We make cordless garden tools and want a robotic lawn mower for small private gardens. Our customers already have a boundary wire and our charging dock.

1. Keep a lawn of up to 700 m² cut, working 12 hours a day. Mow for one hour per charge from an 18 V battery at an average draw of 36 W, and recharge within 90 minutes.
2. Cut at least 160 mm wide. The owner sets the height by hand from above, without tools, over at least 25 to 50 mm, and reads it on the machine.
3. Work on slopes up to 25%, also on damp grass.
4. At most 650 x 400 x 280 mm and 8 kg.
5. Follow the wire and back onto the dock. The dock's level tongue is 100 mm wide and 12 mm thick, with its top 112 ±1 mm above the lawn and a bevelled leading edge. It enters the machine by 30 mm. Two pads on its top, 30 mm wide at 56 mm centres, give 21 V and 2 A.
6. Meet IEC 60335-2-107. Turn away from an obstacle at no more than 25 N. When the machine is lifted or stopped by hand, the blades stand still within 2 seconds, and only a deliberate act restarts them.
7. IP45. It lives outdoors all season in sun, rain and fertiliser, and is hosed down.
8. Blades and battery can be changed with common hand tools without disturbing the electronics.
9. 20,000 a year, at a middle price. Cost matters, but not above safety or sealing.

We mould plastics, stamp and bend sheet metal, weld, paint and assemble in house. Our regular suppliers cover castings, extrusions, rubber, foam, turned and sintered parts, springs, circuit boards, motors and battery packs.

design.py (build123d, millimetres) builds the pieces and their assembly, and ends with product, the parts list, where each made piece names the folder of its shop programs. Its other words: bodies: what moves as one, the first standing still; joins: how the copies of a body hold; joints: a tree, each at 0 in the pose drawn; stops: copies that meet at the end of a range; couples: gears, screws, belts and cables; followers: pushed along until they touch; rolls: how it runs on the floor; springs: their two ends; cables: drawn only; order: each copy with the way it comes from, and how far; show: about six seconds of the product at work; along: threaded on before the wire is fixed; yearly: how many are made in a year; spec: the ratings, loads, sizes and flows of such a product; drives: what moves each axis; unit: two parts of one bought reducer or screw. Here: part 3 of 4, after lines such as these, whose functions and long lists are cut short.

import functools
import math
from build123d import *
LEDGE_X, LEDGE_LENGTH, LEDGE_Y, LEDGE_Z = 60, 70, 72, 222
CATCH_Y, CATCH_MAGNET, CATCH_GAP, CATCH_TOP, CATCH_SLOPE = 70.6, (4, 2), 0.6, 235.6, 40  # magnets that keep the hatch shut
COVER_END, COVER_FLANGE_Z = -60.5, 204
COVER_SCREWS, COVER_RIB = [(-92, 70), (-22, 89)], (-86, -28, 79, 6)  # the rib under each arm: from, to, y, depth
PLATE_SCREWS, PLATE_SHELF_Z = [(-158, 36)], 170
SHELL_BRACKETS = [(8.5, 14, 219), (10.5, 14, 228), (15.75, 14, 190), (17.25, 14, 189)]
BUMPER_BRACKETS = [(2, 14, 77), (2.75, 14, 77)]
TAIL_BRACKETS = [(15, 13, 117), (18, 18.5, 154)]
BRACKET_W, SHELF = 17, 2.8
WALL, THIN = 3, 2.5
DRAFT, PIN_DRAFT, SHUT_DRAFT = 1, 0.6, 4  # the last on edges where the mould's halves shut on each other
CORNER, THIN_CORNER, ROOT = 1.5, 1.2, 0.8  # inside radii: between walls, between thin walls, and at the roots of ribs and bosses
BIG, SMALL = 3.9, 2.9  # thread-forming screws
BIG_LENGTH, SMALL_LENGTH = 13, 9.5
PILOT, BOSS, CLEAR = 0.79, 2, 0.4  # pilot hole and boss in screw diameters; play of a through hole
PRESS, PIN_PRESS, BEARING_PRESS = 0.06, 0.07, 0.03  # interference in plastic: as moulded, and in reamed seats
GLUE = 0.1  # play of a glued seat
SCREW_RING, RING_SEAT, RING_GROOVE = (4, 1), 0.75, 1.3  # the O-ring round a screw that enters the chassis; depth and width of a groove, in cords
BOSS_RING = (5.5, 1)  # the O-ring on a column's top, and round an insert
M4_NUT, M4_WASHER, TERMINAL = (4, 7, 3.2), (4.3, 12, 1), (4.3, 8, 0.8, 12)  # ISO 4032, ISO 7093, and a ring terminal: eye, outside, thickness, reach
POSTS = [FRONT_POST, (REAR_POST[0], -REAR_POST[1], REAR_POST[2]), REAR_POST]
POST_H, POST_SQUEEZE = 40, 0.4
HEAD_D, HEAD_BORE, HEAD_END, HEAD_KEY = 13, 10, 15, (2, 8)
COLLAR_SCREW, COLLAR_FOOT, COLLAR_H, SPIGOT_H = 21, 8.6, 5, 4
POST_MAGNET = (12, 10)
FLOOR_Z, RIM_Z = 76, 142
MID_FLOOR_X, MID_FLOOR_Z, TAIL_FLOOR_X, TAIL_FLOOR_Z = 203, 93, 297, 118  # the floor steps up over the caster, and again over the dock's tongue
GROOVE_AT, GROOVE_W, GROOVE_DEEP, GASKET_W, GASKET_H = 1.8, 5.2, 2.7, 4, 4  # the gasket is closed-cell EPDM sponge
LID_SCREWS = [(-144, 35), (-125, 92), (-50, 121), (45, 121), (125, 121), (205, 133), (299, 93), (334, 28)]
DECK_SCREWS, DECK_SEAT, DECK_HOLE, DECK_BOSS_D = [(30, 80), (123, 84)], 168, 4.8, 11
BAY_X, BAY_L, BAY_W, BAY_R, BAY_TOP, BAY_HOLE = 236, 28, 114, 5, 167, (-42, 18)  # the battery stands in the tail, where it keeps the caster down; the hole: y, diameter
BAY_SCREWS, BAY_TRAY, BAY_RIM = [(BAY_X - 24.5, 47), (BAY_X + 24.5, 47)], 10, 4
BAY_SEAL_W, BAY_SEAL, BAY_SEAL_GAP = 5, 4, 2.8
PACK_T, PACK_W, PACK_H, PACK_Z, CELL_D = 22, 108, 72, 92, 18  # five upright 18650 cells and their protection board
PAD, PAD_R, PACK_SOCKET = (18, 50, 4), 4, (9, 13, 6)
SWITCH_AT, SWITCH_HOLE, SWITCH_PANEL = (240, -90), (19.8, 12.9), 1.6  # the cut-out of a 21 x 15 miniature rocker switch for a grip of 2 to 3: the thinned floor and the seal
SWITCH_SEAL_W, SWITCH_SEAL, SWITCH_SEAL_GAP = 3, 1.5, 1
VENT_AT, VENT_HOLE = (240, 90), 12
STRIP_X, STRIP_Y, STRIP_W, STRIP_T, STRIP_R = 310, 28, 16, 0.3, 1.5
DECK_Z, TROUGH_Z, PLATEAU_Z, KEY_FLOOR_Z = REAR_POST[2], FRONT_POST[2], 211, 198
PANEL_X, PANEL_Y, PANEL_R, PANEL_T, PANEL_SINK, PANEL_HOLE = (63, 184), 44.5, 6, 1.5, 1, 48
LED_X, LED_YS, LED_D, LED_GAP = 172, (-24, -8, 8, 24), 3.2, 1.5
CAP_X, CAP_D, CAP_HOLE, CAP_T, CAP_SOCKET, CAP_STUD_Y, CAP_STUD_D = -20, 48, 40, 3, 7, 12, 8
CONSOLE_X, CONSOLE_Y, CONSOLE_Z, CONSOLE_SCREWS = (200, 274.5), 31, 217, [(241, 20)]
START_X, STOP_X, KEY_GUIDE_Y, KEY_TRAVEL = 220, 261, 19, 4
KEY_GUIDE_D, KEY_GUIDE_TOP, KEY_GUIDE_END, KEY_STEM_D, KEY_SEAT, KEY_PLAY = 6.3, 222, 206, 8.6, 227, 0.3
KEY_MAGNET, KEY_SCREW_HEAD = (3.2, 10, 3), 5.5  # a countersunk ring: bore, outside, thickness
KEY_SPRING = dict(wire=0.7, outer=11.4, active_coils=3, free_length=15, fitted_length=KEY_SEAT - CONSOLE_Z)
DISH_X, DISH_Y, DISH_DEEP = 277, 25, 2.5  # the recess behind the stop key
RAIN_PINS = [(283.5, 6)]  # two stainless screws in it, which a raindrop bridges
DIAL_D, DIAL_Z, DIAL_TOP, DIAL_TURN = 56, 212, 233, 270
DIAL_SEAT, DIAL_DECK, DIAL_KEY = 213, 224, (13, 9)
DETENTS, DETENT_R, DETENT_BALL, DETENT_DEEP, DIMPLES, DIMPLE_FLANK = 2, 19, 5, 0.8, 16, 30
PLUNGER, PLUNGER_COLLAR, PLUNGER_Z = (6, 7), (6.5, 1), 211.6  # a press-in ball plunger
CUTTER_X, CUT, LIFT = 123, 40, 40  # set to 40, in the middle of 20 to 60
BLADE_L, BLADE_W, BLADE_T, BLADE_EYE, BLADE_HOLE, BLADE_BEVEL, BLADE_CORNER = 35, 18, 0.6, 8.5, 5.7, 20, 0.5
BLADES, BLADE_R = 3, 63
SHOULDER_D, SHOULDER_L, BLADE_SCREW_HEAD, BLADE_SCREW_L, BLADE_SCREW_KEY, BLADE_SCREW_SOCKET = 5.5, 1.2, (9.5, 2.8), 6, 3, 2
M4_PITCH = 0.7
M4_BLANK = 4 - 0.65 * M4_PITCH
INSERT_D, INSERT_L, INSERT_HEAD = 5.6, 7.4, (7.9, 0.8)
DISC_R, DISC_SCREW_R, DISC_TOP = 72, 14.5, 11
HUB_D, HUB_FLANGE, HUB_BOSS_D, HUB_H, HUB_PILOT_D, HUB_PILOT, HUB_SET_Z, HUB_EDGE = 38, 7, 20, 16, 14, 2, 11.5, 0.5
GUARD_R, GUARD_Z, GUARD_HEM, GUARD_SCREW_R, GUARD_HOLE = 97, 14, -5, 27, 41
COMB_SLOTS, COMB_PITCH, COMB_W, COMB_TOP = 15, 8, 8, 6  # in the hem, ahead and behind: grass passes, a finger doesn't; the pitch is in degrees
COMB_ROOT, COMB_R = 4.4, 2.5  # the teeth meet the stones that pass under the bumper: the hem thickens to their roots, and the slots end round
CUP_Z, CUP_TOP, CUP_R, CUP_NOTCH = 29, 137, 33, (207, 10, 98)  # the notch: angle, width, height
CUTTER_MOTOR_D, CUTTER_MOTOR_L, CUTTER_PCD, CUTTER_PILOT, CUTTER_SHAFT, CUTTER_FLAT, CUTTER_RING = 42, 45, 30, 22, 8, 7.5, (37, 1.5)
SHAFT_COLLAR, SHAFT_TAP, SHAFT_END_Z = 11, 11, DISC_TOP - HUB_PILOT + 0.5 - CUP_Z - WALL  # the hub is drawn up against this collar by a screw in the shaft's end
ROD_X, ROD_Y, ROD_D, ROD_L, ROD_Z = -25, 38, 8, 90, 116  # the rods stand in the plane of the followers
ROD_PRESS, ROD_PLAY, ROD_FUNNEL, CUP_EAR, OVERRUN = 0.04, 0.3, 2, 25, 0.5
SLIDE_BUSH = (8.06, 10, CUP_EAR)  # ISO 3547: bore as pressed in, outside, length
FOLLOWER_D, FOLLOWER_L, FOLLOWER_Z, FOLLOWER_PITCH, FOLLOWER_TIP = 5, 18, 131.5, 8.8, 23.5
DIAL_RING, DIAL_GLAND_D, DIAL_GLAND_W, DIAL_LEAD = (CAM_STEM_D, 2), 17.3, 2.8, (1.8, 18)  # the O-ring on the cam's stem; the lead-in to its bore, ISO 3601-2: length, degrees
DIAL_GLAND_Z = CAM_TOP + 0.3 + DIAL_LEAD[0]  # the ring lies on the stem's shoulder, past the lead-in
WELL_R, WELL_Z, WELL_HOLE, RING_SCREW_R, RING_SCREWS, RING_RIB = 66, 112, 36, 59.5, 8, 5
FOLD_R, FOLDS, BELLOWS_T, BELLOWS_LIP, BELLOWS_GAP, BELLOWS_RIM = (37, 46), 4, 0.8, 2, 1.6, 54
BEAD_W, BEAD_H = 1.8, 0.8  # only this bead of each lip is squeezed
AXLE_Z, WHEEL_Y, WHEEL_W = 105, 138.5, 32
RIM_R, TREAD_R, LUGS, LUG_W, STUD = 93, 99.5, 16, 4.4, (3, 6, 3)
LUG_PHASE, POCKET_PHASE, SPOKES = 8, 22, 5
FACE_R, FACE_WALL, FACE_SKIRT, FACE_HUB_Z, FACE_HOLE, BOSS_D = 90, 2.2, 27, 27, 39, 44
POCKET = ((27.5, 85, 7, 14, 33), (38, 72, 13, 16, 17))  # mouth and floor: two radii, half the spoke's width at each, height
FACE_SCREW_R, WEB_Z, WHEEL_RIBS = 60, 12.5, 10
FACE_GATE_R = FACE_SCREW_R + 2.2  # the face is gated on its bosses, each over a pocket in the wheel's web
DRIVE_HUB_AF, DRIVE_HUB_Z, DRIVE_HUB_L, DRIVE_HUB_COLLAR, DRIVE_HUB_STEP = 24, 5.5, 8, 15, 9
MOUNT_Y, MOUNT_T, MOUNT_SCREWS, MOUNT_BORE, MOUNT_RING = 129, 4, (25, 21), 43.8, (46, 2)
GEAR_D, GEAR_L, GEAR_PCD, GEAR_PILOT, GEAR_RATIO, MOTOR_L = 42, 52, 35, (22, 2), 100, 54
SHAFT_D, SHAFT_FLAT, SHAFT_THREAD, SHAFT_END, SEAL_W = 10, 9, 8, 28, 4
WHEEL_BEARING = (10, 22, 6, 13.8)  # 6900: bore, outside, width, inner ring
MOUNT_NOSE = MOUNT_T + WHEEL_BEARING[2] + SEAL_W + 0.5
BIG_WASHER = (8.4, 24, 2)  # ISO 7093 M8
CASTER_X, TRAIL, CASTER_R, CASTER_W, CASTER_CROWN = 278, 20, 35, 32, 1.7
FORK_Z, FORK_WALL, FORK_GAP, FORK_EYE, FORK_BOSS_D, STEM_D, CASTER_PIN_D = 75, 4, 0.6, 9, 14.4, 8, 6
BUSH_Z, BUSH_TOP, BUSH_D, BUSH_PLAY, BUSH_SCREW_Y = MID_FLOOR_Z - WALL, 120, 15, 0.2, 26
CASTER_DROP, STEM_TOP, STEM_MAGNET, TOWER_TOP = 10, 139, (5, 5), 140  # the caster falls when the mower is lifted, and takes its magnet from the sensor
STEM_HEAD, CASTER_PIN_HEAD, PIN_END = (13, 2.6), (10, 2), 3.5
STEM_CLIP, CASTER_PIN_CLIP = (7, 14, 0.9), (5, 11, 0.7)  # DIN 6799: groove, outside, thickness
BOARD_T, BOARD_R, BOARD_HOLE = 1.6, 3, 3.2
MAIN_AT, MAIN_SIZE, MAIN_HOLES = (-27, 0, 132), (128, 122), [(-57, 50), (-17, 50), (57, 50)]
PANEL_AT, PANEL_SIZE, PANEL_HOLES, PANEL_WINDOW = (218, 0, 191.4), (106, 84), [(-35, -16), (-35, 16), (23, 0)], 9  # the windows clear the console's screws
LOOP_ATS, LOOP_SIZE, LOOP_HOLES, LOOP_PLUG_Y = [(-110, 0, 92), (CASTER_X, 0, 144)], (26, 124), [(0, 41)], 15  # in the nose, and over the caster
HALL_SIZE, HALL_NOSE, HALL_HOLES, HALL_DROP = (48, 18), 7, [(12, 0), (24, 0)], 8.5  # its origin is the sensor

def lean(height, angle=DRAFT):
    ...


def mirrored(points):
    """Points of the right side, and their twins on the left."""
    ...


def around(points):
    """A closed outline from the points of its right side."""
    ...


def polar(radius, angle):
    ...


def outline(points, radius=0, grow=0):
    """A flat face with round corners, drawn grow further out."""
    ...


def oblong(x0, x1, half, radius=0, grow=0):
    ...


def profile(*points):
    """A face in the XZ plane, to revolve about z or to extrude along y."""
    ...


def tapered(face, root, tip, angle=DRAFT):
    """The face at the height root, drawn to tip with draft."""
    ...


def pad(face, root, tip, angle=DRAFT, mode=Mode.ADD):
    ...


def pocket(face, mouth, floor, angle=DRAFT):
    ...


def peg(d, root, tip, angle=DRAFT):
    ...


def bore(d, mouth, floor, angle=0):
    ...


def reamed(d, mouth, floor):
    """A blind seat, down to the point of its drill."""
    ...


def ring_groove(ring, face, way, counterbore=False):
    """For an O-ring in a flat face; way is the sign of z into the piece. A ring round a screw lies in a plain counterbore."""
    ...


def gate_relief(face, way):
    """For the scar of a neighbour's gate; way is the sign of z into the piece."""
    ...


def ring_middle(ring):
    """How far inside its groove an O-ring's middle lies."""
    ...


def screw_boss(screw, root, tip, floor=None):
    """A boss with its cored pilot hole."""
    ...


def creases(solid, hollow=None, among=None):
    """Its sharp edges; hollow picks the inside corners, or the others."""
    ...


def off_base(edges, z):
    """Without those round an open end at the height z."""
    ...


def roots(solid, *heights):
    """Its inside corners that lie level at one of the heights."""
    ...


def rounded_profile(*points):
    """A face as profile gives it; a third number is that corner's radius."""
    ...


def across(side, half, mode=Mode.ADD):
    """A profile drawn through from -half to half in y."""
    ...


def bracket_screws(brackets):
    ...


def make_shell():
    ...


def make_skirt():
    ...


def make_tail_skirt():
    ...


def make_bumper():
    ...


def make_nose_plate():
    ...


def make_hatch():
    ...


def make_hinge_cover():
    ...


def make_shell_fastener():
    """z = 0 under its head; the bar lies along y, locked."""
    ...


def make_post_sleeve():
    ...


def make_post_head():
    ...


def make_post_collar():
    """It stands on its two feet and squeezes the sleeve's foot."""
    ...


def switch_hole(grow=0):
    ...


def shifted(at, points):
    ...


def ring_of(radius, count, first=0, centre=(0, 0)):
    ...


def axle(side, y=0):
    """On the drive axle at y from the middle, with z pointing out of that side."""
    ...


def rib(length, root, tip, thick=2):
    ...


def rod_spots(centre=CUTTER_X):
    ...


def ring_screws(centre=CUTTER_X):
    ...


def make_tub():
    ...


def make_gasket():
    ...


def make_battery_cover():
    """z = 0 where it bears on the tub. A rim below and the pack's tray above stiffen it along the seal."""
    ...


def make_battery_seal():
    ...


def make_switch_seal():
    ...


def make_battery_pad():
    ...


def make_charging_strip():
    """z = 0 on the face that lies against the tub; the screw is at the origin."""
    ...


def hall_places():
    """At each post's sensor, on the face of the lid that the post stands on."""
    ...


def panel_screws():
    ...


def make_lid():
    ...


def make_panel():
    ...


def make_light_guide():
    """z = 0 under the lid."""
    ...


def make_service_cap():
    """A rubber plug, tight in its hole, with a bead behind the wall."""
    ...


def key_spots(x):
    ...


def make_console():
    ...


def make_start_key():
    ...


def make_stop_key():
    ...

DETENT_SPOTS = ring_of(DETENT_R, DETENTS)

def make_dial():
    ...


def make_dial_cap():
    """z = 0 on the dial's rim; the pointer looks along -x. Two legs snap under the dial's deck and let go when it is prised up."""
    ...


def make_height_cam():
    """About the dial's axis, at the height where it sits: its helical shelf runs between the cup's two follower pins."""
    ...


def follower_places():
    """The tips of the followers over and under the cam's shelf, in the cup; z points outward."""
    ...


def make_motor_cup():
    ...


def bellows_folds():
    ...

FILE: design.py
def make_bellows():
    """As it sits at the middle height; z = 0 at the blades."""
    low, high, folds = CUP_Z, WELL_Z - CUT - BELLOWS_LIP, bellows_folds()
    half = BELLOWS_T / 2 * math.hypot(1, (FOLD_R[1] - FOLD_R[0]) / (folds[1][1] - folds[0][1]))  # the wall, measured level
    outer, inner = ([(r + side * half, z) for r, z in folds] for side in (1, -1))
    top = high + BELLOWS_LIP
    bead = lambda rim, crest: [(rim, crest - BEAD_H), (rim - BEAD_W / 3, crest), (rim - BEAD_W * 2 / 3, crest), (rim - BEAD_W, crest - BEAD_H)]
    with BuildPart() as bellows:
        revolve(profile((GUARD_HOLE / 2 + 1, low - BEAD_H), (GUARD_HOLE / 2 + 1, low - BELLOWS_LIP), (outer[0][0], low - BELLOWS_LIP), *outer, (outer[-1][0], high), (BELLOWS_RIM, high),
                        *bead(BELLOWS_RIM, top), (inner[-1][0], top - BEAD_H), *inner[::-1], (inner[0][0], low - BEAD_H), *bead(CUP_R, low)), Axis.Z)
        with PolarLocations(GUARD_SCREW_R, 4):
            bore(BIG * BOSS, low, low - BELLOWS_LIP)
    return bellows.part


def make_bellows_ring():
    """z = 0 where it bears on the roof of the well."""
    inner, outer, bottom = FOLD_R[1] + 2.5, WELL_R - CORNER, -BELLOWS_GAP - THIN
    with BuildPart() as ring:
        revolve(profile((inner, -BELLOWS_GAP), (inner + 0.2, bottom - RING_RIB), (inner + THIN, bottom - RING_RIB), (inner + THIN + 0.2, bottom), (outer - 0.1, bottom), (outer, 0),
                        (BELLOWS_RIM + 1, 0), (BELLOWS_RIM + 0.9, -BELLOWS_GAP)), Axis.Z)
        with Locations(*ring_screws(0)):
            bore(BIG + CLEAR, bottom, 0, PIN_DRAFT)
    return ring.part


def make_guard():
    """Its hem reaches below the blades and their screws all round."""
    top, knee, bend = CUP_Z - BELLOWS_GAP, WELL_R - 15, CORNER + THIN
    comb, root_z = COMB_PITCH * (COMB_SLOTS - 1), COMB_TOP - COMB_R
    root = GUARD_R - lean(root_z - GUARD_HEM) - COMB_ROOT
    with BuildPart() as guard:
        revolve(rounded_profile((GUARD_HOLE / 2, top), (knee, top, bend), (knee + 10, GUARD_Z, CORNER), (GUARD_R - 0.4, GUARD_Z, bend), (GUARD_R, GUARD_HEM), (GUARD_R - THIN, GUARD_HEM),
                                (root, root_z), (root - lean(GUARD_Z - THIN - root_z), GUARD_Z - THIN, CORNER), (knee + 8.8, GUARD_Z - THIN, bend), (knee - 1.2, top - THIN, CORNER), (GUARD_HOLE / 2, top - THIN)), Axis.Z)
        for middle in 0, 180:
            with PolarLocations(GUARD_R, COMB_SLOTS, middle - comb / 2, comb, endpoint=True):
                pocket(oblong(-6, 3, COMB_W / 2), GUARD_HEM, COMB_TOP, 3)
        fillet(roots(guard.part, COMB_TOP), COMB_R)
        with PolarLocations(GUARD_SCREW_R, 4):
            peg(BIG * BOSS - 0.3, top, CUP_Z)
            bore(BIG + CLEAR, top - THIN, CUP_Z, PIN_DRAFT)
    return guard.part


def make_cutter_hub():
    """z = 0 on the face that the disc bears on."""
    r, boss, pilot, hole, edge = HUB_D / 2, HUB_BOSS_D / 2, HUB_PILOT_D / 2, CUTTER_SHAFT / 2, HUB_EDGE
    with BuildPart() as hub:
        revolve(profile((hole, -HUB_PILOT), (pilot - edge, -HUB_PILOT), (pilot, edge - HUB_PILOT), (pilot, 0), (r - edge, 0), (r, edge), (r, HUB_FLANGE - edge), (r - edge, HUB_FLANGE),
                        (boss, HUB_FLANGE), (boss, HUB_H - edge), (boss - edge, HUB_H), (hole + edge, HUB_H), (hole, HUB_H - edge)), Axis.Z)
        with PolarLocations(DISC_SCREW_R, BLADES, 60):  # M4
            bore(4, 0, HUB_FLANGE)
        with Locations(Location((0, 0, HUB_SET_Z), (0, 90, 0))):  # M4
            bore(4, 0, boss + 1)
    return hub.part


def make_cutting_disc():
    low, knee = SHOULDER_L, HUB_D / 2 + 3
    with BuildPart() as disc:
        revolve(profile((HUB_PILOT_D / 2 + 0.05, DISC_TOP), (knee + 1.5, DISC_TOP), (knee + 11.5, low + THIN), (DISC_R - 2.2, low + THIN), (DISC_R - 2, low + 7), (DISC_R - 0.3, low + 7), (DISC_R, low),
                        (knee + 10.5, low), (knee + 0.8, DISC_TOP - WALL), (HUB_PILOT_D / 2 + 0.05, DISC_TOP - WALL)), Axis.Z)  # its rim is the labyrinth under the guard
        with PolarLocations((knee + 12 + DISC_R - 1) / 2, 2 * BLADES):
            rib(DISC_R - 1 - knee - 12, low + THIN, low + 5.5, 1.8)
        with PolarLocations(BLADE_R, BLADES):
            peg(2 * INSERT_D, low + THIN, low + INSERT_L)
            bore(INSERT_D - PRESS, low + INSERT_L, low)  # the insert goes right through, so that the screw's shoulder seats on brass
        with PolarLocations(DISC_SCREW_R, BLADES, 60):
            bore(4 + CLEAR, DISC_TOP, DISC_TOP - WALL)
    return disc.part


def make_blade():
    """Its eye is at the origin; both long edges are ground."""
    half, land = BLADE_W / 2, BLADE_W / 2 - BLADE_T / lean(1, BLADE_BEVEL)
    with BuildPart() as blade:
        with BuildSketch(Plane.YZ.offset(-BLADE_EYE)):
            Polygon((-half, 0), (half, 0), (land, BLADE_T), (-land, BLADE_T), align=None)
        extrude(amount=BLADE_L)
        pad(oblong(-BLADE_EYE, BLADE_L - BLADE_EYE, half, BLADE_CORNER), 0, BLADE_T, 0, Mode.INTERSECT)
        bore(BLADE_HOLE, 0, BLADE_T)
    return blade.part


def blade_screw_line(thread_r):
    """Half its section; z = 0 where the blade lies on the head, and the shank points to -z."""
    (head_d, head_h), tip = BLADE_SCREW_HEAD, -SHOULDER_L - BLADE_SCREW_L
    blank_r = M4_BLANK / 2
    return [(0, tip), (1.5, tip), (thread_r, tip + 0.5), (thread_r, -SHOULDER_L - M4_PITCH - 0.05), (blank_r, -SHOULDER_L - M4_PITCH), (blank_r, -SHOULDER_L), (SHOULDER_D / 2, -SHOULDER_L), (SHOULDER_D / 2, 0),
            (head_d / 2 - 0.3, 0), (head_d / 2, 0.3), (head_d / 2, head_h - 1.2), (head_d / 2 - 1.2, head_h), (0, head_h)]


def hexagon(across_flats):
    return outline(ring_of(across_flats / 3 ** 0.5, 6))


def make_blade_screw():
    with BuildPart() as screw:
        revolve(profile(*blade_screw_line(2)), Axis.Z)
        pocket(hexagon(BLADE_SCREW_KEY), BLADE_SCREW_HEAD[1], BLADE_SCREW_HEAD[1] - BLADE_SCREW_SOCKET, 0)
    return screw.part


# ---------------------------------------------------------------- wheels
def rim_line():
    """The face between wheel and tyre: highest at the web, so that the tyre can't slip off."""
    return [(RIM_R - lean(WEB_Z), 0), (RIM_R, WEB_Z - 1), (RIM_R - lean(WHEEL_W - WEB_Z), WHEEL_W)]


def make_wheel():
    seat, inside = DRIVE_HUB_Z + DRIVE_HUB_L, FACE_R + 0.2
    hub_r = DRIVE_HUB_AF / 2 + 4
    with BuildPart() as wheel:
        revolve(profile(*rim_line(), (inside + 0.2, WHEEL_W), (inside - 0.1, WEB_Z), (hub_r + 1, WEB_Z), (hub_r - 2, seat + WALL), (DRIVE_HUB_COLLAR / 2 + 0.1, seat + WALL),
                        (DRIVE_HUB_COLLAR / 2 + 0.1, DRIVE_HUB_Z), (hub_r - 0.1, DRIVE_HUB_Z), (hub_r, WEB_Z - THIN), (inside, WEB_Z - THIN), (inside + 0.2, 0)), Axis.Z)
        fillet(creases(wheel.part, True), THIN_CORNER)
        with PolarLocations((hub_r + FACE_R) / 2, WHEEL_RIBS, 180 / WHEEL_RIBS):
            rib(FACE_R - hub_r + 2, WEB_Z - THIN, DRIVE_HUB_Z + 0.5, 1.8)
        fillet(off_base(creases(wheel.part, True), DRIVE_HUB_Z + 0.5), ROOT)
        pocket(hexagon(DRIVE_HUB_AF + 0.25), DRIVE_HUB_Z, seat, PIN_DRAFT)
        with PolarLocations(FACE_SCREW_R, SPOKES, 180 / SPOKES):
            bore(SMALL + CLEAR, WEB_Z, WEB_Z - THIN)
        with PolarLocations(FACE_GATE_R, SPOKES, 180 / SPOKES):
            gate_relief(WEB_Z, -1)
    return wheel.part


def make_tyre():
    middle, tip = WHEEL_W / 2, AXLE_Z - 0.01
    lug = outline([(TREAD_R - 1, -LUG_W / 2 - 0.3), (tip, 0.9 - LUG_W / 2), (tip, LUG_W / 2 - 0.9), (TREAD_R - 1, LUG_W / 2 + 0.3)])
    wide, long, high = STUD
    with BuildPart() as tyre:
        revolve(profile(*rim_line()[::-1], (TREAD_R - 1.3, 0), (TREAD_R - 0.3, 1), (TREAD_R, middle), (TREAD_R - 0.3, WHEEL_W - 1), (TREAD_R - 1.3, WHEEL_W)), Axis.Z)
        for edge, first in (WHEEL_W, 0), (0, 180 / LUGS):  # two rows, half a pitch apart
            with PolarLocations(0, LUGS, first):
                pad(lug, middle, edge + (middle - edge) / 40)
            with PolarLocations(TREAD_R, LUGS, first + 180 / LUGS):
                pad(oblong(-1, high, wide / 2), middle, middle + math.copysign(long, edge - middle), 3)
    return tyre.part


def spoke_pocket(grow):
    rings = []
    for r0, r1, w0, w1, z in POCKET:
        inner, outer = (180 / SPOKES - math.degrees(math.asin(w / r)) for r, w in ((r0, w0), (r1, w1)))
        with BuildSketch() as ring:
            with BuildLine():
                bow = ThreePointArc(polar(r1, -outer), (r1, 0), polar(r1, outer))
                Polyline(bow @ 1, polar(r0, inner), polar(r0, -inner), bow @ 0)
            make_face()
            fillet(ring.vertices(), 3)
            if grow:
                offset(amount=grow * 0.7)
        rings.append(ring.sketch.face().outer_wire().moved(Pos(0, 0, z - grow)))
    return Solid.make_loft(rings, True)


def face_form(depth):
    r, top, low = FACE_R - depth, WHEEL_W - depth, POCKET[1][-1] - 5
    skirt, corner, hub = Vector(r, FACE_SKIRT), Vector(r - 0.1, top + 0.2), Vector(BOSS_D / 2 + 1, FACE_HUB_Z - depth)
    with BuildPart() as form:
        with BuildSketch(Plane.XZ):
            with BuildLine():
                if depth:  # a conic blend inside the rim
                    rim = Bezier(corner + (skirt - corner).normalized() * CORNER, corner, corner + (hub - corner).normalized() * CORNER)
                else:
                    rim = Polyline((r - 0.2, top - 0.8), (r - 1, top), (r - 3.5, top))
                Polyline(rim @ 1, hub, (0, hub.Y), (0, low), (r, low), skirt, rim @ 0)
            make_face()
        revolve(axis=Axis.Z)
        with PolarLocations(0, SPOKES):
            add(spoke_pocket(depth), mode=Mode.SUBTRACT)
        dish = form.faces().filter_by(GeomType.CONE).sort_by(SortBy.AREA)[-1]
        mouths = [edge for edge in dish.edges() if BOSS_D / 2 + 2 < math.hypot((edge @ 0.5).X, (edge @ 0.5).Y) < FACE_R - 4 and edge.geom_type != GeomType.LINE]
        fillet(mouths + form.faces().filter_by_position(Axis.Z, POCKET[1][-1] - 0.01, POCKET[1][-1] + 0.01).edges(), THIN_CORNER)
    return form.part


def make_wheel_face():
    with BuildPart() as face:
        add(face_form(0))
        add(face_form(FACE_WALL), mode=Mode.SUBTRACT)
        revolve(profile((FACE_R - FACE_WALL - 0.5, 0), (FACE_R + 1, 0), (FACE_R + 1, FACE_SKIRT), (FACE_R - FACE_WALL - 0.5, FACE_SKIRT)), Axis.Z, mode=Mode.SUBTRACT)
        bore(FACE_HOLE, FACE_HUB_Z, FACE_HUB_Z - FACE_WALL)
        with PolarLocations(FACE_SCREW_R, SPOKES, 180 / SPOKES):
            screw_boss(SMALL, FACE_HUB_Z + 2, WEB_Z, FACE_HUB_Z)
    return face.part


def make_wheel_cap():
    """z = 0 on the wheel's face."""
    r, neck = BOSS_D / 2, FACE_HOLE / 2 - 0.05
    with BuildPart() as cap:
        with BuildSketch(Plane.XZ):
            with BuildLine():
                dome = ThreePointArc((0, 4.4), (r / 2, 4.2), (r - 1.6, 3.7))
                edge = TangentArc(dome @ 1, (r, 2), tangent=dome % 1)
                Polyline(edge @ 1, (r + 0.1, 0), (neck, 0), (neck, -FACE_WALL), (neck + 0.5, -FACE_WALL), (neck + 0.5, -FACE_WALL - 0.4), (neck - 0.4, -FACE_WALL - 2.6), (neck - 1.2, -FACE_WALL - 2.6), (neck - 1.4, 1.7), (0, 2.4), dome @ 0)
            make_face()
        revolve(axis=Axis.Z)
    return cap.part


def flatted(d, flat):
    with BuildSketch() as shaft:
        Circle(d / 2)
        split(bisect_by=Plane.YZ.offset(flat - d / 2), keep=Keep.BOTTOM)
    return shaft.sketch.face()


def drive_hub_faces():
    return outline(ring_of(DRIVE_HUB_AF / 3 ** 0.5, 6), 1.5), flatted(SHAFT_D + 0.1, SHAFT_FLAT + 0.1)

def make_drive_hub():
    flats, hole = drive_hub_faces()
    with BuildPart() as hub:
        pad(flats, 0, DRIVE_HUB_L, 0)
        peg(DRIVE_HUB_COLLAR, DRIVE_HUB_L, DRIVE_HUB_L + WALL, 0)
        pocket(hole, 0, DRIVE_HUB_STEP, 0)  # the nut draws this step onto the end of the shaft's flatted part
        bore(SHAFT_THREAD + 0.1, DRIVE_HUB_STEP, DRIVE_HUB_L + WALL)
    return hub.part


def make_motor_flange():
    """z = 0 on the tub's spout and the gearbox's face."""
    (x, y), ring_d, seat_d, nose = MOUNT_SCREWS, MOUNT_RING[0], WHEEL_BEARING[1], MOUNT_NOSE
    with BuildPart() as flange:
        pad(oblong(-x - 6, x + 6, y + 7.5, 8), 0, MOUNT_T, 2)
        peg(seat_d + 4.4, MOUNT_T, nose)
        peg(ring_d + 9.6, 0, -2)  # pilot round the spout
        bore(ring_d + 6, 0, -2)
        ring_groove(MOUNT_RING, 0, 1)
        bore(GEAR_PILOT[0] + 0.1, 0, GEAR_PILOT[1] + 0.2)
        bore(seat_d - 3, 0, MOUNT_T)
        reamed(seat_d - BEARING_PRESS, nose, MOUNT_T)
        bore(seat_d - 1, nose, nose - 1, 45)
        with GridLocations(2 * x, 2 * y, 2, 2):
            bore(BIG + CLEAR, MOUNT_T, 0, PIN_DRAFT)
        with PolarLocations(GEAR_PCD / 2, 4, 45):
            bore(4 + CLEAR, MOUNT_T, 0, PIN_DRAFT)
            ring_groove(SCREW_RING, 0, 1)
    return flange.part


def fork_half_width():
    return CASTER_W / 2 + FORK_GAP + FORK_WALL


def fork_plain():
    """About the swivel axis, with z = 0 on the ground."""
    half, top, eye = fork_half_width(), FORK_Z + FORK_WALL, FORK_EYE
    with BuildPart() as fork:
        with BuildSketch(Plane.XZ):
            with BuildLine():
                toe = CenterArc((TRAIL, CASTER_R), eye, 205, 160)
                Polyline(toe @ 1, (TRAIL + 2, top), (-15, top), (-16, FORK_Z - 2), toe @ 0)
            make_face()
        extrude(amount=half + 1, both=True)
        pad(oblong(-40, 40, half + lean(eye, PIN_DRAFT)), CASTER_R - eye, top, PIN_DRAFT, Mode.INTERSECT)
        pocket(oblong(-40, 40, CASTER_W / 2 + FORK_GAP + lean(eye, PIN_DRAFT)), CASTER_R - eye, FORK_Z, PIN_DRAFT)
        peg(FORK_BOSS_D, top, BUSH_Z)  # the tail rests on this collar
        with PolarLocations(0, 2, 0, 180):
            add(tapered(oblong(-20, 20, 1.3), top, BUSH_Z - 3) & Solid.make_cone(14, STEM_D / 2 + 2.5, BUSH_Z - 3 - top, Plane.XY.offset(top)))
        bore(STEM_D - PIN_PRESS, FORK_Z, BUSH_Z)
    return fork.part


def caster_axle(y=0):
    return Location((TRAIL, y, CASTER_R), (-90, 0, 0))


def make_caster_fork():
    with BuildPart() as fork:
        add(fork_plain())
        with Locations(caster_axle()):
            bore(CASTER_PIN_D - PRESS, -CASTER_W, CASTER_W)
    return fork.part


def make_caster_bush():
    """The stem turns and drops in it. With its two screws, the whole caster comes off from outside."""
    with BuildPart() as bush:
        pad(outline(around([(-BUSH_D, 0), (-4, BUSH_SCREW_Y + 6), (4, BUSH_SCREW_Y + 6), (BUSH_D, 0)]), 3), MID_FLOOR_Z, BUSH_Z)
        peg(BUSH_D, MID_FLOOR_Z, BUSH_TOP - 0.6, PIN_DRAFT)
        peg(BUSH_D - 1.2, BUSH_TOP - 0.6, BUSH_TOP, 45)
        bore(STEM_D + BUSH_PLAY, BUSH_TOP, BUSH_Z)
        with Locations(*mirrored([(0, BUSH_SCREW_Y)])):
            bore(BIG + CLEAR, BUSH_Z, MID_FLOOR_Z)
    return bush.part


def make_caster_wheel():
    half, hole, edge = CASTER_W / 2, CASTER_PIN_D / 2 + 0.1, CASTER_R - CASTER_CROWN
    with BuildPart() as wheel:
        with BuildSketch(Plane.XZ):
            with BuildLine():
                tread = ThreePointArc((CASTER_R, 0), (CASTER_R - CASTER_CROWN / 3, half / 2), (edge, half - 1))
                Polyline(tread @ 1, (edge - 1.6, half - 1), (edge - 1.9, THIN / 2), (hole + 2.9, THIN / 2), (hole + 2.6, half), (hole + 0.2, half), (hole, 0), tread @ 0)
            make_face()
        revolve(axis=Axis.Z)
        fillet(roots(wheel.part, THIN / 2), THIN_CORNER)
        with PolarLocations((edge + hole) / 2, 6):
            rib(edge - hole - 2.5, THIN / 2, half - 4, 1.8)
        fillet(creases(wheel.part, True), 0.5)
        mirror(about=Plane.XY)
    return wheel.part


def clip_pin_line(d, head, grip, end, clip=None):
    """Half the section of a headed pin, z = 0 under its head; with a clip, the groove for it."""
    head_d, head_h = head
    groove = [(d / 2, grip), (clip[0] / 2, grip), (clip[0] / 2, grip + clip[2] + 0.05), (d / 2, grip + clip[2] + 0.05)] if clip else []
    return [(0, -head_h), (head_d / 2 - 0.5, -head_h), (head_d / 2, 0.5 - head_h), (head_d / 2, -0.3), (head_d / 2 - 0.3, 0), (d / 2, 0), *groove, (d / 2, end - 0.8), (d / 2 - 0.5, end), (0, end)]


STEM = (STEM_D, STEM_HEAD, BUSH_TOP + CASTER_DROP - FORK_Z, STEM_TOP - FORK_Z)
CASTER_PIN = (CASTER_PIN_D, CASTER_PIN_HEAD, 2 * fork_half_width() + 0.2, 2 * fork_half_width() + 0.2 + PIN_END)


def make_caster_stem():
    with BuildPart() as stem:
        revolve(profile(*clip_pin_line(*STEM, STEM_CLIP)), Axis.Z)
        reamed(STEM_MAGNET[0] + GLUE, STEM[-1], STEM[-1] - STEM_MAGNET[1])
    return stem.part


def make_caster_pin():
    with BuildPart() as pin:
        revolve(profile(*clip_pin_line(*CASTER_PIN, CASTER_PIN_CLIP)), Axis.Z)
    return pin.part


# ---------------------------------------------------------------- boards
def board(size, holes, front=None, windows=()):
    front = -size[0] / 2 if front is None else front
    with BuildPart() as bare:
        pad(oblong(front, front + size[0], size[1] / 2, BOARD_R), 0, BOARD_T, 0)
        for spot, d in [(hole, BOARD_HOLE) for hole in holes] + list(windows):
            with Locations(spot):
                bore(d, 0, BOARD_T)
    return bare.part


def panel_windows():
    return [((x - PANEL_AT[0], y), PANEL_WINDOW) for x, y in mirrored(CONSOLE_SCREWS)]


def make_main_board():
    return board(MAIN_SIZE, mirrored(MAIN_HOLES))


def make_panel_board():
    return board(PANEL_SIZE, PANEL_HOLES, windows=panel_windows())


def make_loop_board():
    return board(LOOP_SIZE, mirrored(LOOP_HOLES))


def make_tail_board():
    return board(LOOP_SIZE, mirrored(LOOP_HOLES))


def make_hall_board():
    return board(HALL_SIZE, HALL_HOLES, -HALL_NOSE)


# ---------------------------------------------------------------- bought parts
def turned(*line):
    with BuildPart() as part:
        revolve(profile(*line), Axis.Z)
    return part.part


def tube(bore_d, outside, length):
    return turned((bore_d / 2, 0), (outside / 2, 0), (outside / 2, length), (bore_d / 2, length))


def rod(d, length, edge):
    return turned((0, 0), (d / 2 - edge, 0), (d / 2, edge), (d / 2, length - edge), (d / 2 - edge, length), (0, length))


def headed(d, length, tip, head, drive):
    """A bought screw: tip is its point's diameter and length, head its diameter, straight height, top diameter and height."""
    (tip_d, tip_l), (head_d, straight, top_d, head_h) = tip, head
    with BuildPart() as screw:
        revolve(profile((0, -length), (tip_d / 2, -length), (d / 2, tip_l - length), (d / 2, 0), (head_d / 2, 0), (head_d / 2, straight), (top_d / 2, head_h), (0, head_h)), Axis.Z)
        pocket(hexagon(drive), head_h, head_h * 0.4, 0)
    return screw.part


def make_big_screw():
    return headed(BIG, BIG_LENGTH, (0.8, 3.1), (7.4, 1.9, 4.9, 3.2), 3)


def make_small_screw():
    return headed(SMALL, SMALL_LENGTH, (0.6, 2.3), (5.5, 1.4, 3.6, 2.4), 2.2)


def make_key_screw():
    """Countersunk; z = 0 on the top of its head."""
    r, head = SMALL / 2, KEY_SCREW_HEAD / 2
    with BuildPart() as screw:
        revolve(profile((0, -SMALL_LENGTH), (0.3, -SMALL_LENGTH), (r, 2.3 - SMALL_LENGTH), (r, r - head), (head, 0), (0, 0)), Axis.Z)
        pocket(hexagon(2), 0, -1.2, 0)
    return screw.part


def make_key_magnet():
    """z = 0 on its countersunk face."""
    hole, r, head = KEY_MAGNET[0] / 2, KEY_MAGNET[1] / 2, KEY_SCREW_HEAD / 2
    return turned((head, 0), (r, 0), (r, KEY_MAGNET[2]), (hole, KEY_MAGNET[2]), (hole, head - hole))


def make_button_screw(length):
    return headed(4, length, (3.1, 0.5), (7.6, 0.6, 3.6, 2.2), 2.5)


def make_set_screw():
    with BuildPart() as screw:
        revolve(profile((0, -6), (1.55, -6), (2, -5.5), (2, 0), (0, 0)), Axis.Z)
        pocket(hexagon(2), 0, -2.3, 0)
    return screw.part


def make_nut(d, across_flats, height, collar=0):
    with BuildPart() as nut:
        pad(hexagon(across_flats), 0, height, 0)
        if collar:
            peg(across_flats * 0.8, height, height + collar, 20)
        bore(d, 0, height + collar)
    return nut.part


def make_insert():
    r, (head_d, head_h) = INSERT_D / 2, INSERT_HEAD
    return turned((2, 0), (r, 0), (r, INSERT_L), (head_d / 2, INSERT_L), (head_d / 2, INSERT_L + head_h), (2, INSERT_L + head_h))


def make_terminal():
    """Its barrel points along y."""
    eye, outside, thick, reach = TERMINAL
    with BuildPart() as terminal:
        peg(outside, 0, thick, 0)
        with Locations((0, reach / 2)):
            pad(oblong(-1.5, 1.5, reach / 2), 0, thick, 0)
        with Locations(Location((0, 0, 1.7), (-90, 0, 0))):
            peg(3.6, outside / 2 + 1.5, reach, 0)
        bore(eye, 0, thick)
    return terminal.part


def make_e_clip(groove, outside, thick):
    with BuildPart() as clip:
        peg(outside, 0, thick, 0)
        bore(groove, 0, thick)
        pocket(outline(around([(0, groove * 0.42), (groove / 2, groove * 0.42), (outside / 2, groove * 0.6)])), 0, thick, 0)
    return clip.part


def make_inner_ring(bearing):
    return tube(bearing[0], bearing[3], bearing[2])


def make_outer_ring(bearing):
    return tube(bearing[3] + 0.2, bearing[1], bearing[2])


def make_o_ring(bore_d, cord):
    with BuildPart() as ring:
        Torus((bore_d + cord) / 2, cord / 2)
    return ring.part


def make_ball():
    with BuildPart() as ball:
        Sphere(DETENT_BALL / 2)
    return ball.part


def make_plunger():
    """z = 0 on the face that its ball looks out of; the spring and the crimp that keeps the ball aren't drawn"""
    (d, length), (collar_d, collar), hole = PLUNGER, PLUNGER_COLLAR, DETENT_BALL / 2 + 0.05
    return turned((hole, 0), (collar_d / 2, 0), (collar_d / 2, collar), (d / 2, collar), (d / 2, length - 0.4), (d / 2 - 0.4, length), (0, length), (0, length - 0.8), (hole, length - 0.8))


def make_slide_bush():
    hole, r, length = SLIDE_BUSH[0] / 2, SLIDE_BUSH[1] / 2 + 0.02, SLIDE_BUSH[2]
    return turned((hole + 0.3, 0), (r - 0.3, 0), (r, 0.5), (r, length), (hole + 0.3, length), (hole, length - 0.5), (hole, 0.5))


def make_shaft_seal():
    r, outer = SHAFT_D / 2 - 0.1, WHEEL_BEARING[1] / 2 + 0.05
    return turned((outer, 0), (outer, SEAL_W), (r + 1.5, SEAL_W), (r, 1.6), (r + 1, 0.8), (r + 2.4, SEAL_W - 1.2), (outer - 1.4, SEAL_W - 1.2), (outer - 1.4, 0))


def coil(spring):
    return tube(spring["outer"] - 2 * spring["wire"], spring["outer"], spring["fitted_length"])


def make_key_spring():
    return coil(KEY_SPRING)


def make_gear_case():
    """z = 0 on its mounting face, as for the other parts of the gearmotor."""
    r, hole, (pilot_d, pilot) = GEAR_D / 2, SHAFT_D / 2 + 0.05, GEAR_PILOT
    with BuildPart() as case:
        revolve(profile((hole, pilot), (pilot_d / 2, pilot), (pilot_d / 2, 0), (r - 0.5, 0), (r, -0.5), (r, -GEAR_L), (5, -GEAR_L), (5, 4 - GEAR_L), (r - 3, 4 - GEAR_L), (r - 3, -12), (hole, -12)), Axis.Z)
        with PolarLocations(GEAR_PCD / 2, 4, 45):
            bore(4, 0, -8)
    return case.part


def make_gear_output():
    shoulder = WHEEL_Y - MOUNT_Y + DRIVE_HUB_Z
    with BuildPart() as output:
        peg(GEAR_D - 7, 7 - GEAR_L, -12.1, 0)
        peg(SHAFT_D, -12.1, shoulder - 0.5, 0)
        pad(flatted(SHAFT_D, SHAFT_FLAT), shoulder - 0.5, shoulder + DRIVE_HUB_STEP, 0)
        peg(SHAFT_THREAD, shoulder + DRIVE_HUB_STEP, WHEEL_Y - MOUNT_Y + SHAFT_END, 0)
    return output.part


def make_wheel_stator():
    r, back = GEAR_D / 2, -GEAR_L - MOTOR_L
    return turned((2.55, -GEAR_L), (r - 0.6, -GEAR_L), (r, -GEAR_L - 0.6), (r, back + 10), (r - 0.6, back + 10), (r - 0.6, back + 1.5), (r - 2, back), (0, back), (0, back + 2), (2.55, back + 2),
                  (2.55, back + 10), (11.5, back + 10), (11.5, -GEAR_L - 7), (2.55, -GEAR_L - 7))


def make_wheel_rotor():
    back = -GEAR_L - MOTOR_L
    return turned((0, back + 3), (2.5, back + 3), (2.5, back + 10.1), (11, back + 10.1), (11, -GEAR_L - 7.1), (2.5, -GEAR_L - 7.1), (2.5, 1 - GEAR_L), (4, 1 - GEAR_L), (4, 6.5 - GEAR_L), (0, 6.5 - GEAR_L))


def make_cutter_stator():
    """z = 0 on its mounting face; the shaft points down."""
    r, hole, top = CUTTER_MOTOR_D / 2, CUTTER_SHAFT / 2 + 0.05, CUTTER_MOTOR_L
    with BuildPart() as stator:
        revolve(profile((hole, -2), (CUTTER_PILOT / 2, -2), (CUTTER_PILOT / 2, 0), (r - 0.5, 0), (r, 0.5), (r, top - 8), (r - 0.6, top - 8), (r - 0.6, top - 1.5), (r - 2, top), (0, top), (0, top - 2), (hole, top - 2),
                        (hole, top - 9), (12, top - 9), (12, 8), (hole, 8)), Axis.Z)
        with PolarLocations(CUTTER_PCD / 2, 4, 45):
            bore(4, 0, 7)
    return stator.part


def make_cutter_rotor():
    """Its shaft ends short of the hub's face, so that the end screw draws the hub up against the collar."""
    collar, end = DISC_TOP + HUB_H - CUP_Z - WALL, SHAFT_END_Z
    with BuildPart() as rotor:
        pad(flatted(CUTTER_SHAFT - 0.02, CUTTER_FLAT - 0.01), end, collar - 1, 0)
        peg(CUTTER_SHAFT - 0.02, collar - 1, CUTTER_MOTOR_L - 3, 0)
        peg(SHAFT_COLLAR, collar, -2.2, 0)
        peg(23, 8.1, CUTTER_MOTOR_L - 9.1, 0)
        bore(4, end, end + SHAFT_TAP)
    return rotor.part


def make_battery():
    with BuildPart() as pack:
        for end in 0, PACK_H - 5:  # cell holders
            pad(oblong(-PACK_T / 2, PACK_T / 2, PACK_W / 2, 3), end, end + 5, 0)
        with Locations((CELL_D / 2 + 1 - PACK_T / 2, 0)):
            with GridLocations(0, CELL_D + 2, 1, 5):
                peg(CELL_D, 5, PACK_H - 5, 0)
        pad(oblong(PACK_T / 2 - 2, PACK_T / 2, PACK_W / 2 - 4), 5, PACK_H - 5, 0)  # protection board
        with Locations((0, BAY_HOLE[0])):  # its socket; the lead is long enough to be unplugged below the bay
            pad(oblong(-PACK_SOCKET[0] / 2, PACK_SOCKET[0] / 2, PACK_SOCKET[1] / 2), PACK_H, PACK_H + PACK_SOCKET[2], 0)
    return pack.part


def make_switch():
    """z = 0 under its bezel; a sprung wing at each end catches behind the panel."""
    end, catch = SWITCH_HOLE[0] / 2 - 0.1, -SWITCH_SEAL_GAP - SWITCH_PANEL
    with BuildPart() as switch:
        pad(switch_hole(SWITCH_SEAL_W), 0, 2, 0)
        pad(oblong(1.6 - end, end - 1.6, SWITCH_HOLE[1] / 2 - 0.1), 0, -11, 0)
        for side in SIDES:
            wing = (end - 2, -11), (end, -11), (end + 0.5, catch), (end, catch), (end, -1.5), (end - 0.8, -1.5), (end - 0.8, -10), (end - 2, -10)
            across(profile(*[(side * x, z) for x, z in wing]), 4)
        across(profile((-8.3, 2), (8.3, 2), (8.3, 5.1), (-8.3, 3.1)), 5)
        with GridLocations(7, 0, 2, 1):
            pad(oblong(-0.4, 0.4, 2.4), -11, -17.1, 0)
    return switch.part


def make_vent():
    r = VENT_HOLE / 2
    return turned((0, 5), (7.5, 5), (8.5, 4), (8.5, 0), (r, 0), (r, -WALL), (r + 0.4, -WALL), (r - 0.6, -7), (r - 1.4, -7), (r - 1.2, 2), (0, 2))


# ---------------------------------------------------------------- places
SIDES = (-1, 1)


def down(x, y, z):
    """A screw that is driven from above."""
    return Location((x, y, z))


def up(x, y, z):
    return Location((x, y, z), (180, 0, 0))


def drive_at(side, out=0, turn=0, spot=(0, 0)):
    return axle(side, MOUNT_Y + out) * Pos(*spot) * Rot(0, 0, turn)


def wheel_at(side, out=0, turn=POCKET_PHASE):
    return axle(side, WHEEL_Y + out) * Rot(0, 0, turn)


def cutter_at(z=0, spot=(0, 0), turn=(0, 0, 0)):
    return Location((CUTTER_X + spot[0], spot[1], CUT + z), turn)


FLIP = Rot(180, 0, 0)
KEYS_X = (START_X, STOP_X)
KEY_SCREWS = key_spots(START_X) + key_spots(STOP_X)
BLADE_SPOTS = ring_of(BLADE_R, BLADES)
DETENT_ATS = [(CUTTER_X + x, y) for x, y in DETENT_SPOTS]
STRIP_ATS = mirrored([(STRIP_X, STRIP_Y)])
TERMINAL_Z = TAIL_FLOOR_Z + INSERT_L + INSERT_HEAD[1]
RAIN_ATS, RAIN_TERMINAL_Z = mirrored(RAIN_PINS), KEY_FLOOR_Z - DISH_DEEP - WALL
HUB_END = DISC_TOP - HUB_PILOT
CATCH_ATS = mirrored([(LEDGE_X, CATCH_Y)])
BALL_Z = PLATEAU_Z + DETENT_BALL / 2 - DETENT_DEEP
HALL_PLACES = [place * Pos(0, 0, -WALL - HALL_DROP - BOARD_T) for place in hall_places()]
CASTER_AXLE = Pos(CASTER_X, 0) * caster_axle()

if __name__ == "__main__":
    big_screw, small_screw, short_screw, long_screw = make_big_screw(), make_small_screw(), make_button_screw(8), make_button_screw(10)
    strip, strip_screw, strip_nut, terminal = make_charging_strip(), make_button_screw(16), make_nut(*M4_NUT), make_terminal()
    large_washer, boss_ring, slide_bush = tube(*M4_WASHER), make_o_ring(*BOSS_RING), make_slide_bush()
    guide_rod, follower_pin, detent_ball, plunger = rod(ROD_D, ROD_L, 0.8), rod(FOLLOWER_D, FOLLOWER_L, 0.5), make_ball(), make_plunger()
    gear_case, gear_output, wheel_stator, wheel_rotor = make_gear_case(), make_gear_output(), make_wheel_stator(), make_wheel_rotor()
    motor_flange, flange_ring, screw_ring, shaft_seal = make_motor_flange(), make_o_ring(*MOUNT_RING), make_o_ring(*SCREW_RING), make_shaft_seal()
    wheel_inner, wheel_outer = make_inner_ring(WHEEL_BEARING), make_outer_ring(WHEEL_BEARING)
    wheel, tyre, wheel_face, wheel_cap, drive_hub = make_wheel(), make_tyre(), make_wheel_face(), make_wheel_cap(), make_drive_hub()
    wheel_washer, wheel_nut = tube(*BIG_WASHER), make_nut(SHAFT_THREAD, 13, 6.8, 2.4)
    blade, blade_screw, insert = make_blade(), make_blade_screw(), make_insert()
    key_spring, key_magnet, key_screw = make_key_spring(), make_key_magnet(), make_key_screw()
    post_sleeve, post_head, post_collar, post_magnet, fastener = make_post_sleeve(), make_post_head(), make_post_collar(), rod(*POST_MAGNET, 0.2), make_shell_fastener()
    hall_board, catch_magnet = make_hall_board(), rod(*CATCH_MAGNET, 0.2)
    assembly = Compound(children=[
        Location() * make_tub(),  # Tub-1
        Pos(0, 0, RIM_Z - GROOVE_DEEP) * make_gasket(),  # Gasket-1
        Location() * make_lid(),  # Lid-1
        *[down(x, y, RIM_Z + WALL) * big_screw for x, y in mirrored(LID_SCREWS)],  # Lid screw
        *[down(x, y, DECK_SEAT) * big_screw for x, y in mirrored(DECK_SCREWS)],  # Deck screw
        *[Pos(x, y, DECK_SEAT - WALL - ring_middle(BOSS_RING)) * boss_ring for x, y in mirrored(DECK_SCREWS)],  # Deck O-ring
        up(*SWITCH_AT, MID_FLOOR_Z - SWITCH_SEAL_GAP) * make_switch(),  # Main switch-1
        up(*SWITCH_AT, MID_FLOOR_Z) * make_switch_seal(),  # Switch seal-1
        up(*VENT_AT, MID_FLOOR_Z) * make_vent(),  # Vent-1
        *[Pos(x, y, TAIL_FLOOR_Z) * strip for x, y in STRIP_ATS],  # Charging strip
        *[Pos(x, y, TAIL_FLOOR_Z) * insert for x, y in STRIP_ATS],  # Strip insert
        *[Pos(x, y, TAIL_FLOOR_Z + ring_middle(BOSS_RING)) * boss_ring for x, y in STRIP_ATS],  # Strip O-ring
        *[up(x, y, TAIL_FLOOR_Z - STRIP_T) * large_washer for x, y in STRIP_ATS],  # Strip washer
        *[up(x, y, TAIL_FLOOR_Z - STRIP_T - M4_WASHER[2]) * strip_screw for x, y in STRIP_ATS],  # Strip screw
        *[Pos(x, y, TERMINAL_Z + TERMINAL[2]) * strip_nut for x, y in STRIP_ATS],  # Strip nut
        *[Location((x, y, TERMINAL_Z), 90 - math.copysign(90, y)) * terminal for x, y in STRIP_ATS],  # Ring terminal
        Pos(BAY_X, 0, PACK_Z) * make_battery(),  # Battery-1
        Pos(BAY_X, 0, PACK_Z + PACK_H) * make_battery_pad(),  # Battery pad-1
        Pos(0, 0, MID_FLOOR_Z - BAY_SEAL_GAP) * make_battery_seal(),  # Battery seal-1
        Pos(0, 0, MID_FLOOR_Z) * make_battery_cover(),  # Battery cover-1
        *[up(x, y, MID_FLOOR_Z - BAY_SEAL_GAP - WALL) * big_screw for x, y in mirrored(BAY_SCREWS)],  # Battery screw
        Pos(MAIN_AT) * make_main_board(),  # Main board-1
        *[down(x, y, MAIN_AT[2] + BOARD_T) * small_screw for x, y in shifted(MAIN_AT, MAIN_HOLES)],  # Main board screw
        Pos(LOOP_ATS[0]) * make_loop_board(),  # Loop board-1
        Pos(LOOP_ATS[1]) * make_tail_board(),  # Tail board-1
        *[down(x, y, at[2] + BOARD_T) * small_screw for at in LOOP_ATS for x, y in shifted(at, LOOP_HOLES)],  # Loop board screw
        Pos(PANEL_AT) * make_panel_board(),  # Panel board-1
        *[up(x, y, PANEL_AT[2]) * small_screw for x, y in panel_screws()],  # Panel board screw
        *[down(x, y, KEY_FLOOR_Z - DISH_DEEP) * short_screw for x, y in RAIN_ATS],  # Rain screw
        *[Pos(x, y, KEY_FLOOR_Z - DISH_DEEP - ring_middle(SCREW_RING)) * screw_ring for x, y in RAIN_ATS],  # Rain O-ring
        *[Location((x, y, RAIN_TERMINAL_Z), 90 + math.copysign(90, y)) * FLIP * terminal for x, y in RAIN_ATS],  # Rain terminal
        *[up(x, y, RAIN_TERMINAL_Z - TERMINAL[2]) * strip_nut for x, y in RAIN_ATS],  # Rain nut
        *[place * hall_board for place in HALL_PLACES],  # Hall board
        *[place * up(x, y, 0) * small_screw for place in HALL_PLACES for x, y in HALL_HOLES],  # Hall board screw
        *[drive_at(side) * gear_case for side in SIDES],  # Gear case
        *[drive_at(side, 0, POCKET_PHASE) * gear_output for side in SIDES],  # Gear output
        *[drive_at(side) * wheel_stator for side in SIDES],  # Wheel stator
        *[drive_at(side) * wheel_rotor for side in SIDES],  # Wheel rotor
        *[drive_at(side) * motor_flange for side in SIDES],  # Motor flange
        *[drive_at(side, MOUNT_T, 0, spot) * long_screw for side in SIDES for spot in ring_of(GEAR_PCD / 2, 4, 45)],  # Gearbox screw
        *[drive_at(side, MOUNT_T, 0, (u * MOUNT_SCREWS[0], v * MOUNT_SCREWS[1])) * big_screw for side in SIDES for u in SIDES for v in SIDES],  # Flange screw
        *[drive_at(side, ring_middle(MOUNT_RING)) * flange_ring for side in SIDES],  # Flange O-ring
        *[drive_at(side, ring_middle(SCREW_RING), 0, spot) * screw_ring for side in SIDES for spot in ring_of(GEAR_PCD / 2, 4, 45)],  # Screw O-ring
        *[drive_at(side, MOUNT_T) * wheel_inner for side in SIDES],  # Wheel bearing inner
        *[drive_at(side, MOUNT_T) * wheel_outer for side in SIDES],  # Wheel bearing outer
        *[drive_at(side, MOUNT_T + WHEEL_BEARING[2]) * shaft_seal for side in SIDES],  # Shaft seal
        *[wheel_at(side, DRIVE_HUB_Z) * drive_hub for side in SIDES],  # Drive hub
        *[wheel_at(side) * wheel for side in SIDES],  # Wheel
        *[wheel_at(side, 0, LUG_PHASE) * tyre for side in SIDES],  # Tyre
        *[wheel_at(side) * wheel_face for side in SIDES],  # Wheel face
        *[wheel_at(side) * up(x, y, WEB_Z - THIN) * small_screw for side in SIDES for x, y in ring_of(FACE_SCREW_R, SPOKES, 180 / SPOKES)],  # Face screw
        *[wheel_at(side, DRIVE_HUB_Z + DRIVE_HUB_L + WALL) * wheel_washer for side in SIDES],  # Wheel washer
        *[wheel_at(side, DRIVE_HUB_Z + DRIVE_HUB_L + WALL + BIG_WASHER[2]) * wheel_nut for side in SIDES],  # Wheel nut
        *[wheel_at(side, FACE_HUB_Z) * wheel_cap for side in SIDES],  # Wheel cap
        Pos(CASTER_X, 0, 0) * make_caster_bush(),  # Caster bush-1
        *[up(x, y, BUSH_Z) * big_screw for x, y in mirrored([(CASTER_X, BUSH_SCREW_Y)])],  # Bush screw
        Pos(CASTER_X, 0, 0) * make_caster_fork(),  # Caster fork-1
        Pos(CASTER_X, 0, FORK_Z) * make_caster_stem(),  # Caster stem-1
        Pos(CASTER_X, 0, BUSH_TOP + CASTER_DROP) * make_e_clip(*STEM_CLIP),  # Stem clip-1
        Pos(CASTER_X, 0, STEM_TOP - STEM_MAGNET[1]) * rod(*STEM_MAGNET, 0.2),  # Stem magnet-1
        CASTER_AXLE * make_caster_wheel(),  # Caster wheel-1
        CASTER_AXLE * Pos(0, 0, -CASTER_PIN[2] / 2) * make_caster_pin(),  # Caster pin-1
        CASTER_AXLE * Pos(0, 0, CASTER_PIN[2] / 2) * make_e_clip(*CASTER_PIN_CLIP),  # Pin clip-1
        *[Pos(x, y, ROD_Z) * guide_rod for x, y in rod_spots()],  # Guide rod
        cutter_at() * make_motor_cup(),  # Motor cup-1
        *[cutter_at(CUP_TOP - CUP_EAR, spot) * slide_bush for spot in rod_spots(0)],  # Slide bush
        *[cutter_at() * place * follower_pin for place in follower_places()],  # Follower pin
        cutter_at(CUP_Z + WALL - ring_middle(CUTTER_RING)) * make_o_ring(*CUTTER_RING),  # Motor O-ring-1
        cutter_at(CUP_Z + WALL) * make_cutter_stator(),  # Cutter stator-1
        cutter_at(CUP_Z + WALL) * make_cutter_rotor(),  # Cutter rotor-1
        *[cutter_at(CUP_Z, spot) * FLIP * short_screw for spot in ring_of(CUTTER_PCD / 2, 4, 45)],  # Motor screw
        cutter_at() * make_bellows(),  # Bellows-1
        Pos(CUTTER_X, 0, WELL_Z) * make_bellows_ring(),  # Bellows ring-1
        *[up(x, y, WELL_Z - BELLOWS_GAP - THIN) * big_screw for x, y in ring_screws()],  # Ring screw
        cutter_at() * make_guard(),  # Guard-1
        *[cutter_at(CUP_Z - BELLOWS_GAP - THIN, spot) * FLIP * big_screw for spot in ring_of(GUARD_SCREW_R, 4)],  # Guard screw
        cutter_at(DISC_TOP) * make_cutter_hub(),  # Cutter hub-1
        cutter_at(HUB_END) * FLIP * large_washer,  # Hub washer-1
        cutter_at(HUB_END - M4_WASHER[2]) * FLIP * long_screw,  # Hub screw-1
        cutter_at(DISC_TOP + HUB_SET_Z, (CUTTER_FLAT - CUTTER_SHAFT / 2 + 6, 0), (0, 90, 0)) * make_set_screw(),  # Set screw-1
        cutter_at() * make_cutting_disc(),  # Cutting disc-1
        *[cutter_at(DISC_TOP - WALL, spot) * FLIP * long_screw for spot in ring_of(DISC_SCREW_R, BLADES, 60)],  # Disc screw
        *[cutter_at(SHOULDER_L, spot) * insert for spot in BLADE_SPOTS],  # Insert
        *[cutter_at(0, spot, (0, 0, 360 * k / BLADES)) * blade for k, spot in enumerate(BLADE_SPOTS)],  # Blade
        *[cutter_at(0, spot) * FLIP * blade_screw for spot in BLADE_SPOTS],  # Blade screw
        Pos(CUTTER_X, 0, 0) * make_height_cam(),  # Height cam-1
        Pos(CUTTER_X, 0, DIAL_GLAND_Z + DIAL_GLAND_W / 2) * make_o_ring(*DIAL_RING),  # Dial O-ring-1
        Pos(CUTTER_X, 0, 0) * make_dial(),  # Dial-1
        down(CUTTER_X, 0, DIAL_DECK + THIN) * big_screw,  # Dial screw-1
        Pos(CUTTER_X, 0, DIAL_TOP - 2) * make_dial_cap(),  # Dial cap-1
        *[Pos(x, y, BALL_Z) * detent_ball for x, y in DETENT_ATS],  # Detent ball
        *[Pos(x, y, PLUNGER_Z) * plunger for x, y in DETENT_ATS],  # Detent plunger
        Pos(0, 0, PLATEAU_Z - PANEL_SINK) * make_panel(),  # Panel-1
        Pos(LED_X, 0, PLATEAU_Z - WALL) * make_light_guide(),  # Light guide-1
        Pos(CAP_X, 0, TROUGH_Z) * make_service_cap(),  # Service cap-1
        Location() * make_console(),  # Console-1
        *[up(x, y, KEY_FLOOR_Z - WALL) * big_screw for x, y in mirrored(CONSOLE_SCREWS)],  # Console screw
        *[Pos(x, y, KEY_FLOOR_Z - ring_middle(SCREW_RING)) * screw_ring for x, y in mirrored(CONSOLE_SCREWS)],  # Console O-ring
        Location() * make_start_key(),  # Start key-1
        Location() * make_stop_key(),  # Stop key-1
        *[Pos(x, 0, CONSOLE_Z) * key_spring for x in KEYS_X],  # Key spring
        *[Pos(x, y, KEY_GUIDE_END - KEY_MAGNET[2]) * key_magnet for x, y in KEY_SCREWS],  # Key magnet

        *[up(x, y, KEY_GUIDE_END - KEY_MAGNET[2]) * key_screw for x, y in KEY_SCREWS],  # Key screw
        *[Pos(at) * post_sleeve for at in POSTS],  # Post sleeve
        *[Pos(at) * post_head for at in POSTS],  # Post head
        *[Pos(x, y, z + HEAD_END) * post_magnet for x, y, z in POSTS],  # Post magnet
        *[Pos(at) * post_collar for at in POSTS],  # Post collar
        *[down(x + side * COLLAR_SCREW, y, z + COLLAR_H) * big_screw for x, y, z in POSTS for side in SIDES],  # Collar screw
        Location() * make_shell(),  # Shell-1
        Location() * make_skirt(),  # Skirt-1
        Location() * make_tail_skirt(),  # Tail skirt-1
        Location() * make_bumper(),  # Bumper-1
        Location() * make_nose_plate(),  # Nose plate-1
        Location() * make_hinge_cover(),  # Hinge cover-1
        Location() * make_hatch(),  # Hatch-1
        *[Pos(x, y, LEDGE_Z + CATCH_GAP / 2) * catch_magnet for x, y in CATCH_ATS],  # Hatch magnet
        *[up(x, y, LEDGE_Z - CATCH_GAP / 2) * catch_magnet for x, y in CATCH_ATS],  # Ledge magnet
        *[up(*at) * big_screw for at in mirrored(bracket_screws(SHELL_BRACKETS))],  # Skirt screw
        *[up(x, y, z - SHELF) * big_screw for x, y, z in mirrored(bracket_screws(TAIL_BRACKETS))],  # Tail screw
        *[up(x, y, z - SHELF) * big_screw for x, y, z in mirrored(bracket_screws(BUMPER_BRACKETS))],  # Bumper screw
        *[up(x, y, PLATE_SHELF_Z - SHELF) * big_screw for x, y in mirrored(PLATE_SCREWS)],  # Plate screw
        *[up(x, y, COVER_FLANGE_Z - WALL) * big_screw for x, y in mirrored(COVER_SCREWS)],  # Cover screw
        *[Pos(x, y, z + POST_H + WALL) * fastener for x, y, z in POSTS],  # Shell fastener
    ])


# ---------------------------------------------------------------- product
GREY, TRIM, BLACK, RED, WHEEL_GREY = "#3f4a4d plastic", "#343436 plastic", "#1e1e20 plastic", "#e2283a plastic", "#4a5659 plastic"
GEARMOTOR = f"planetary gearbox {GEAR_RATIO}:1 with brushless motor 18 V 15 W and Hall sensors, {GEAR_D} mm"
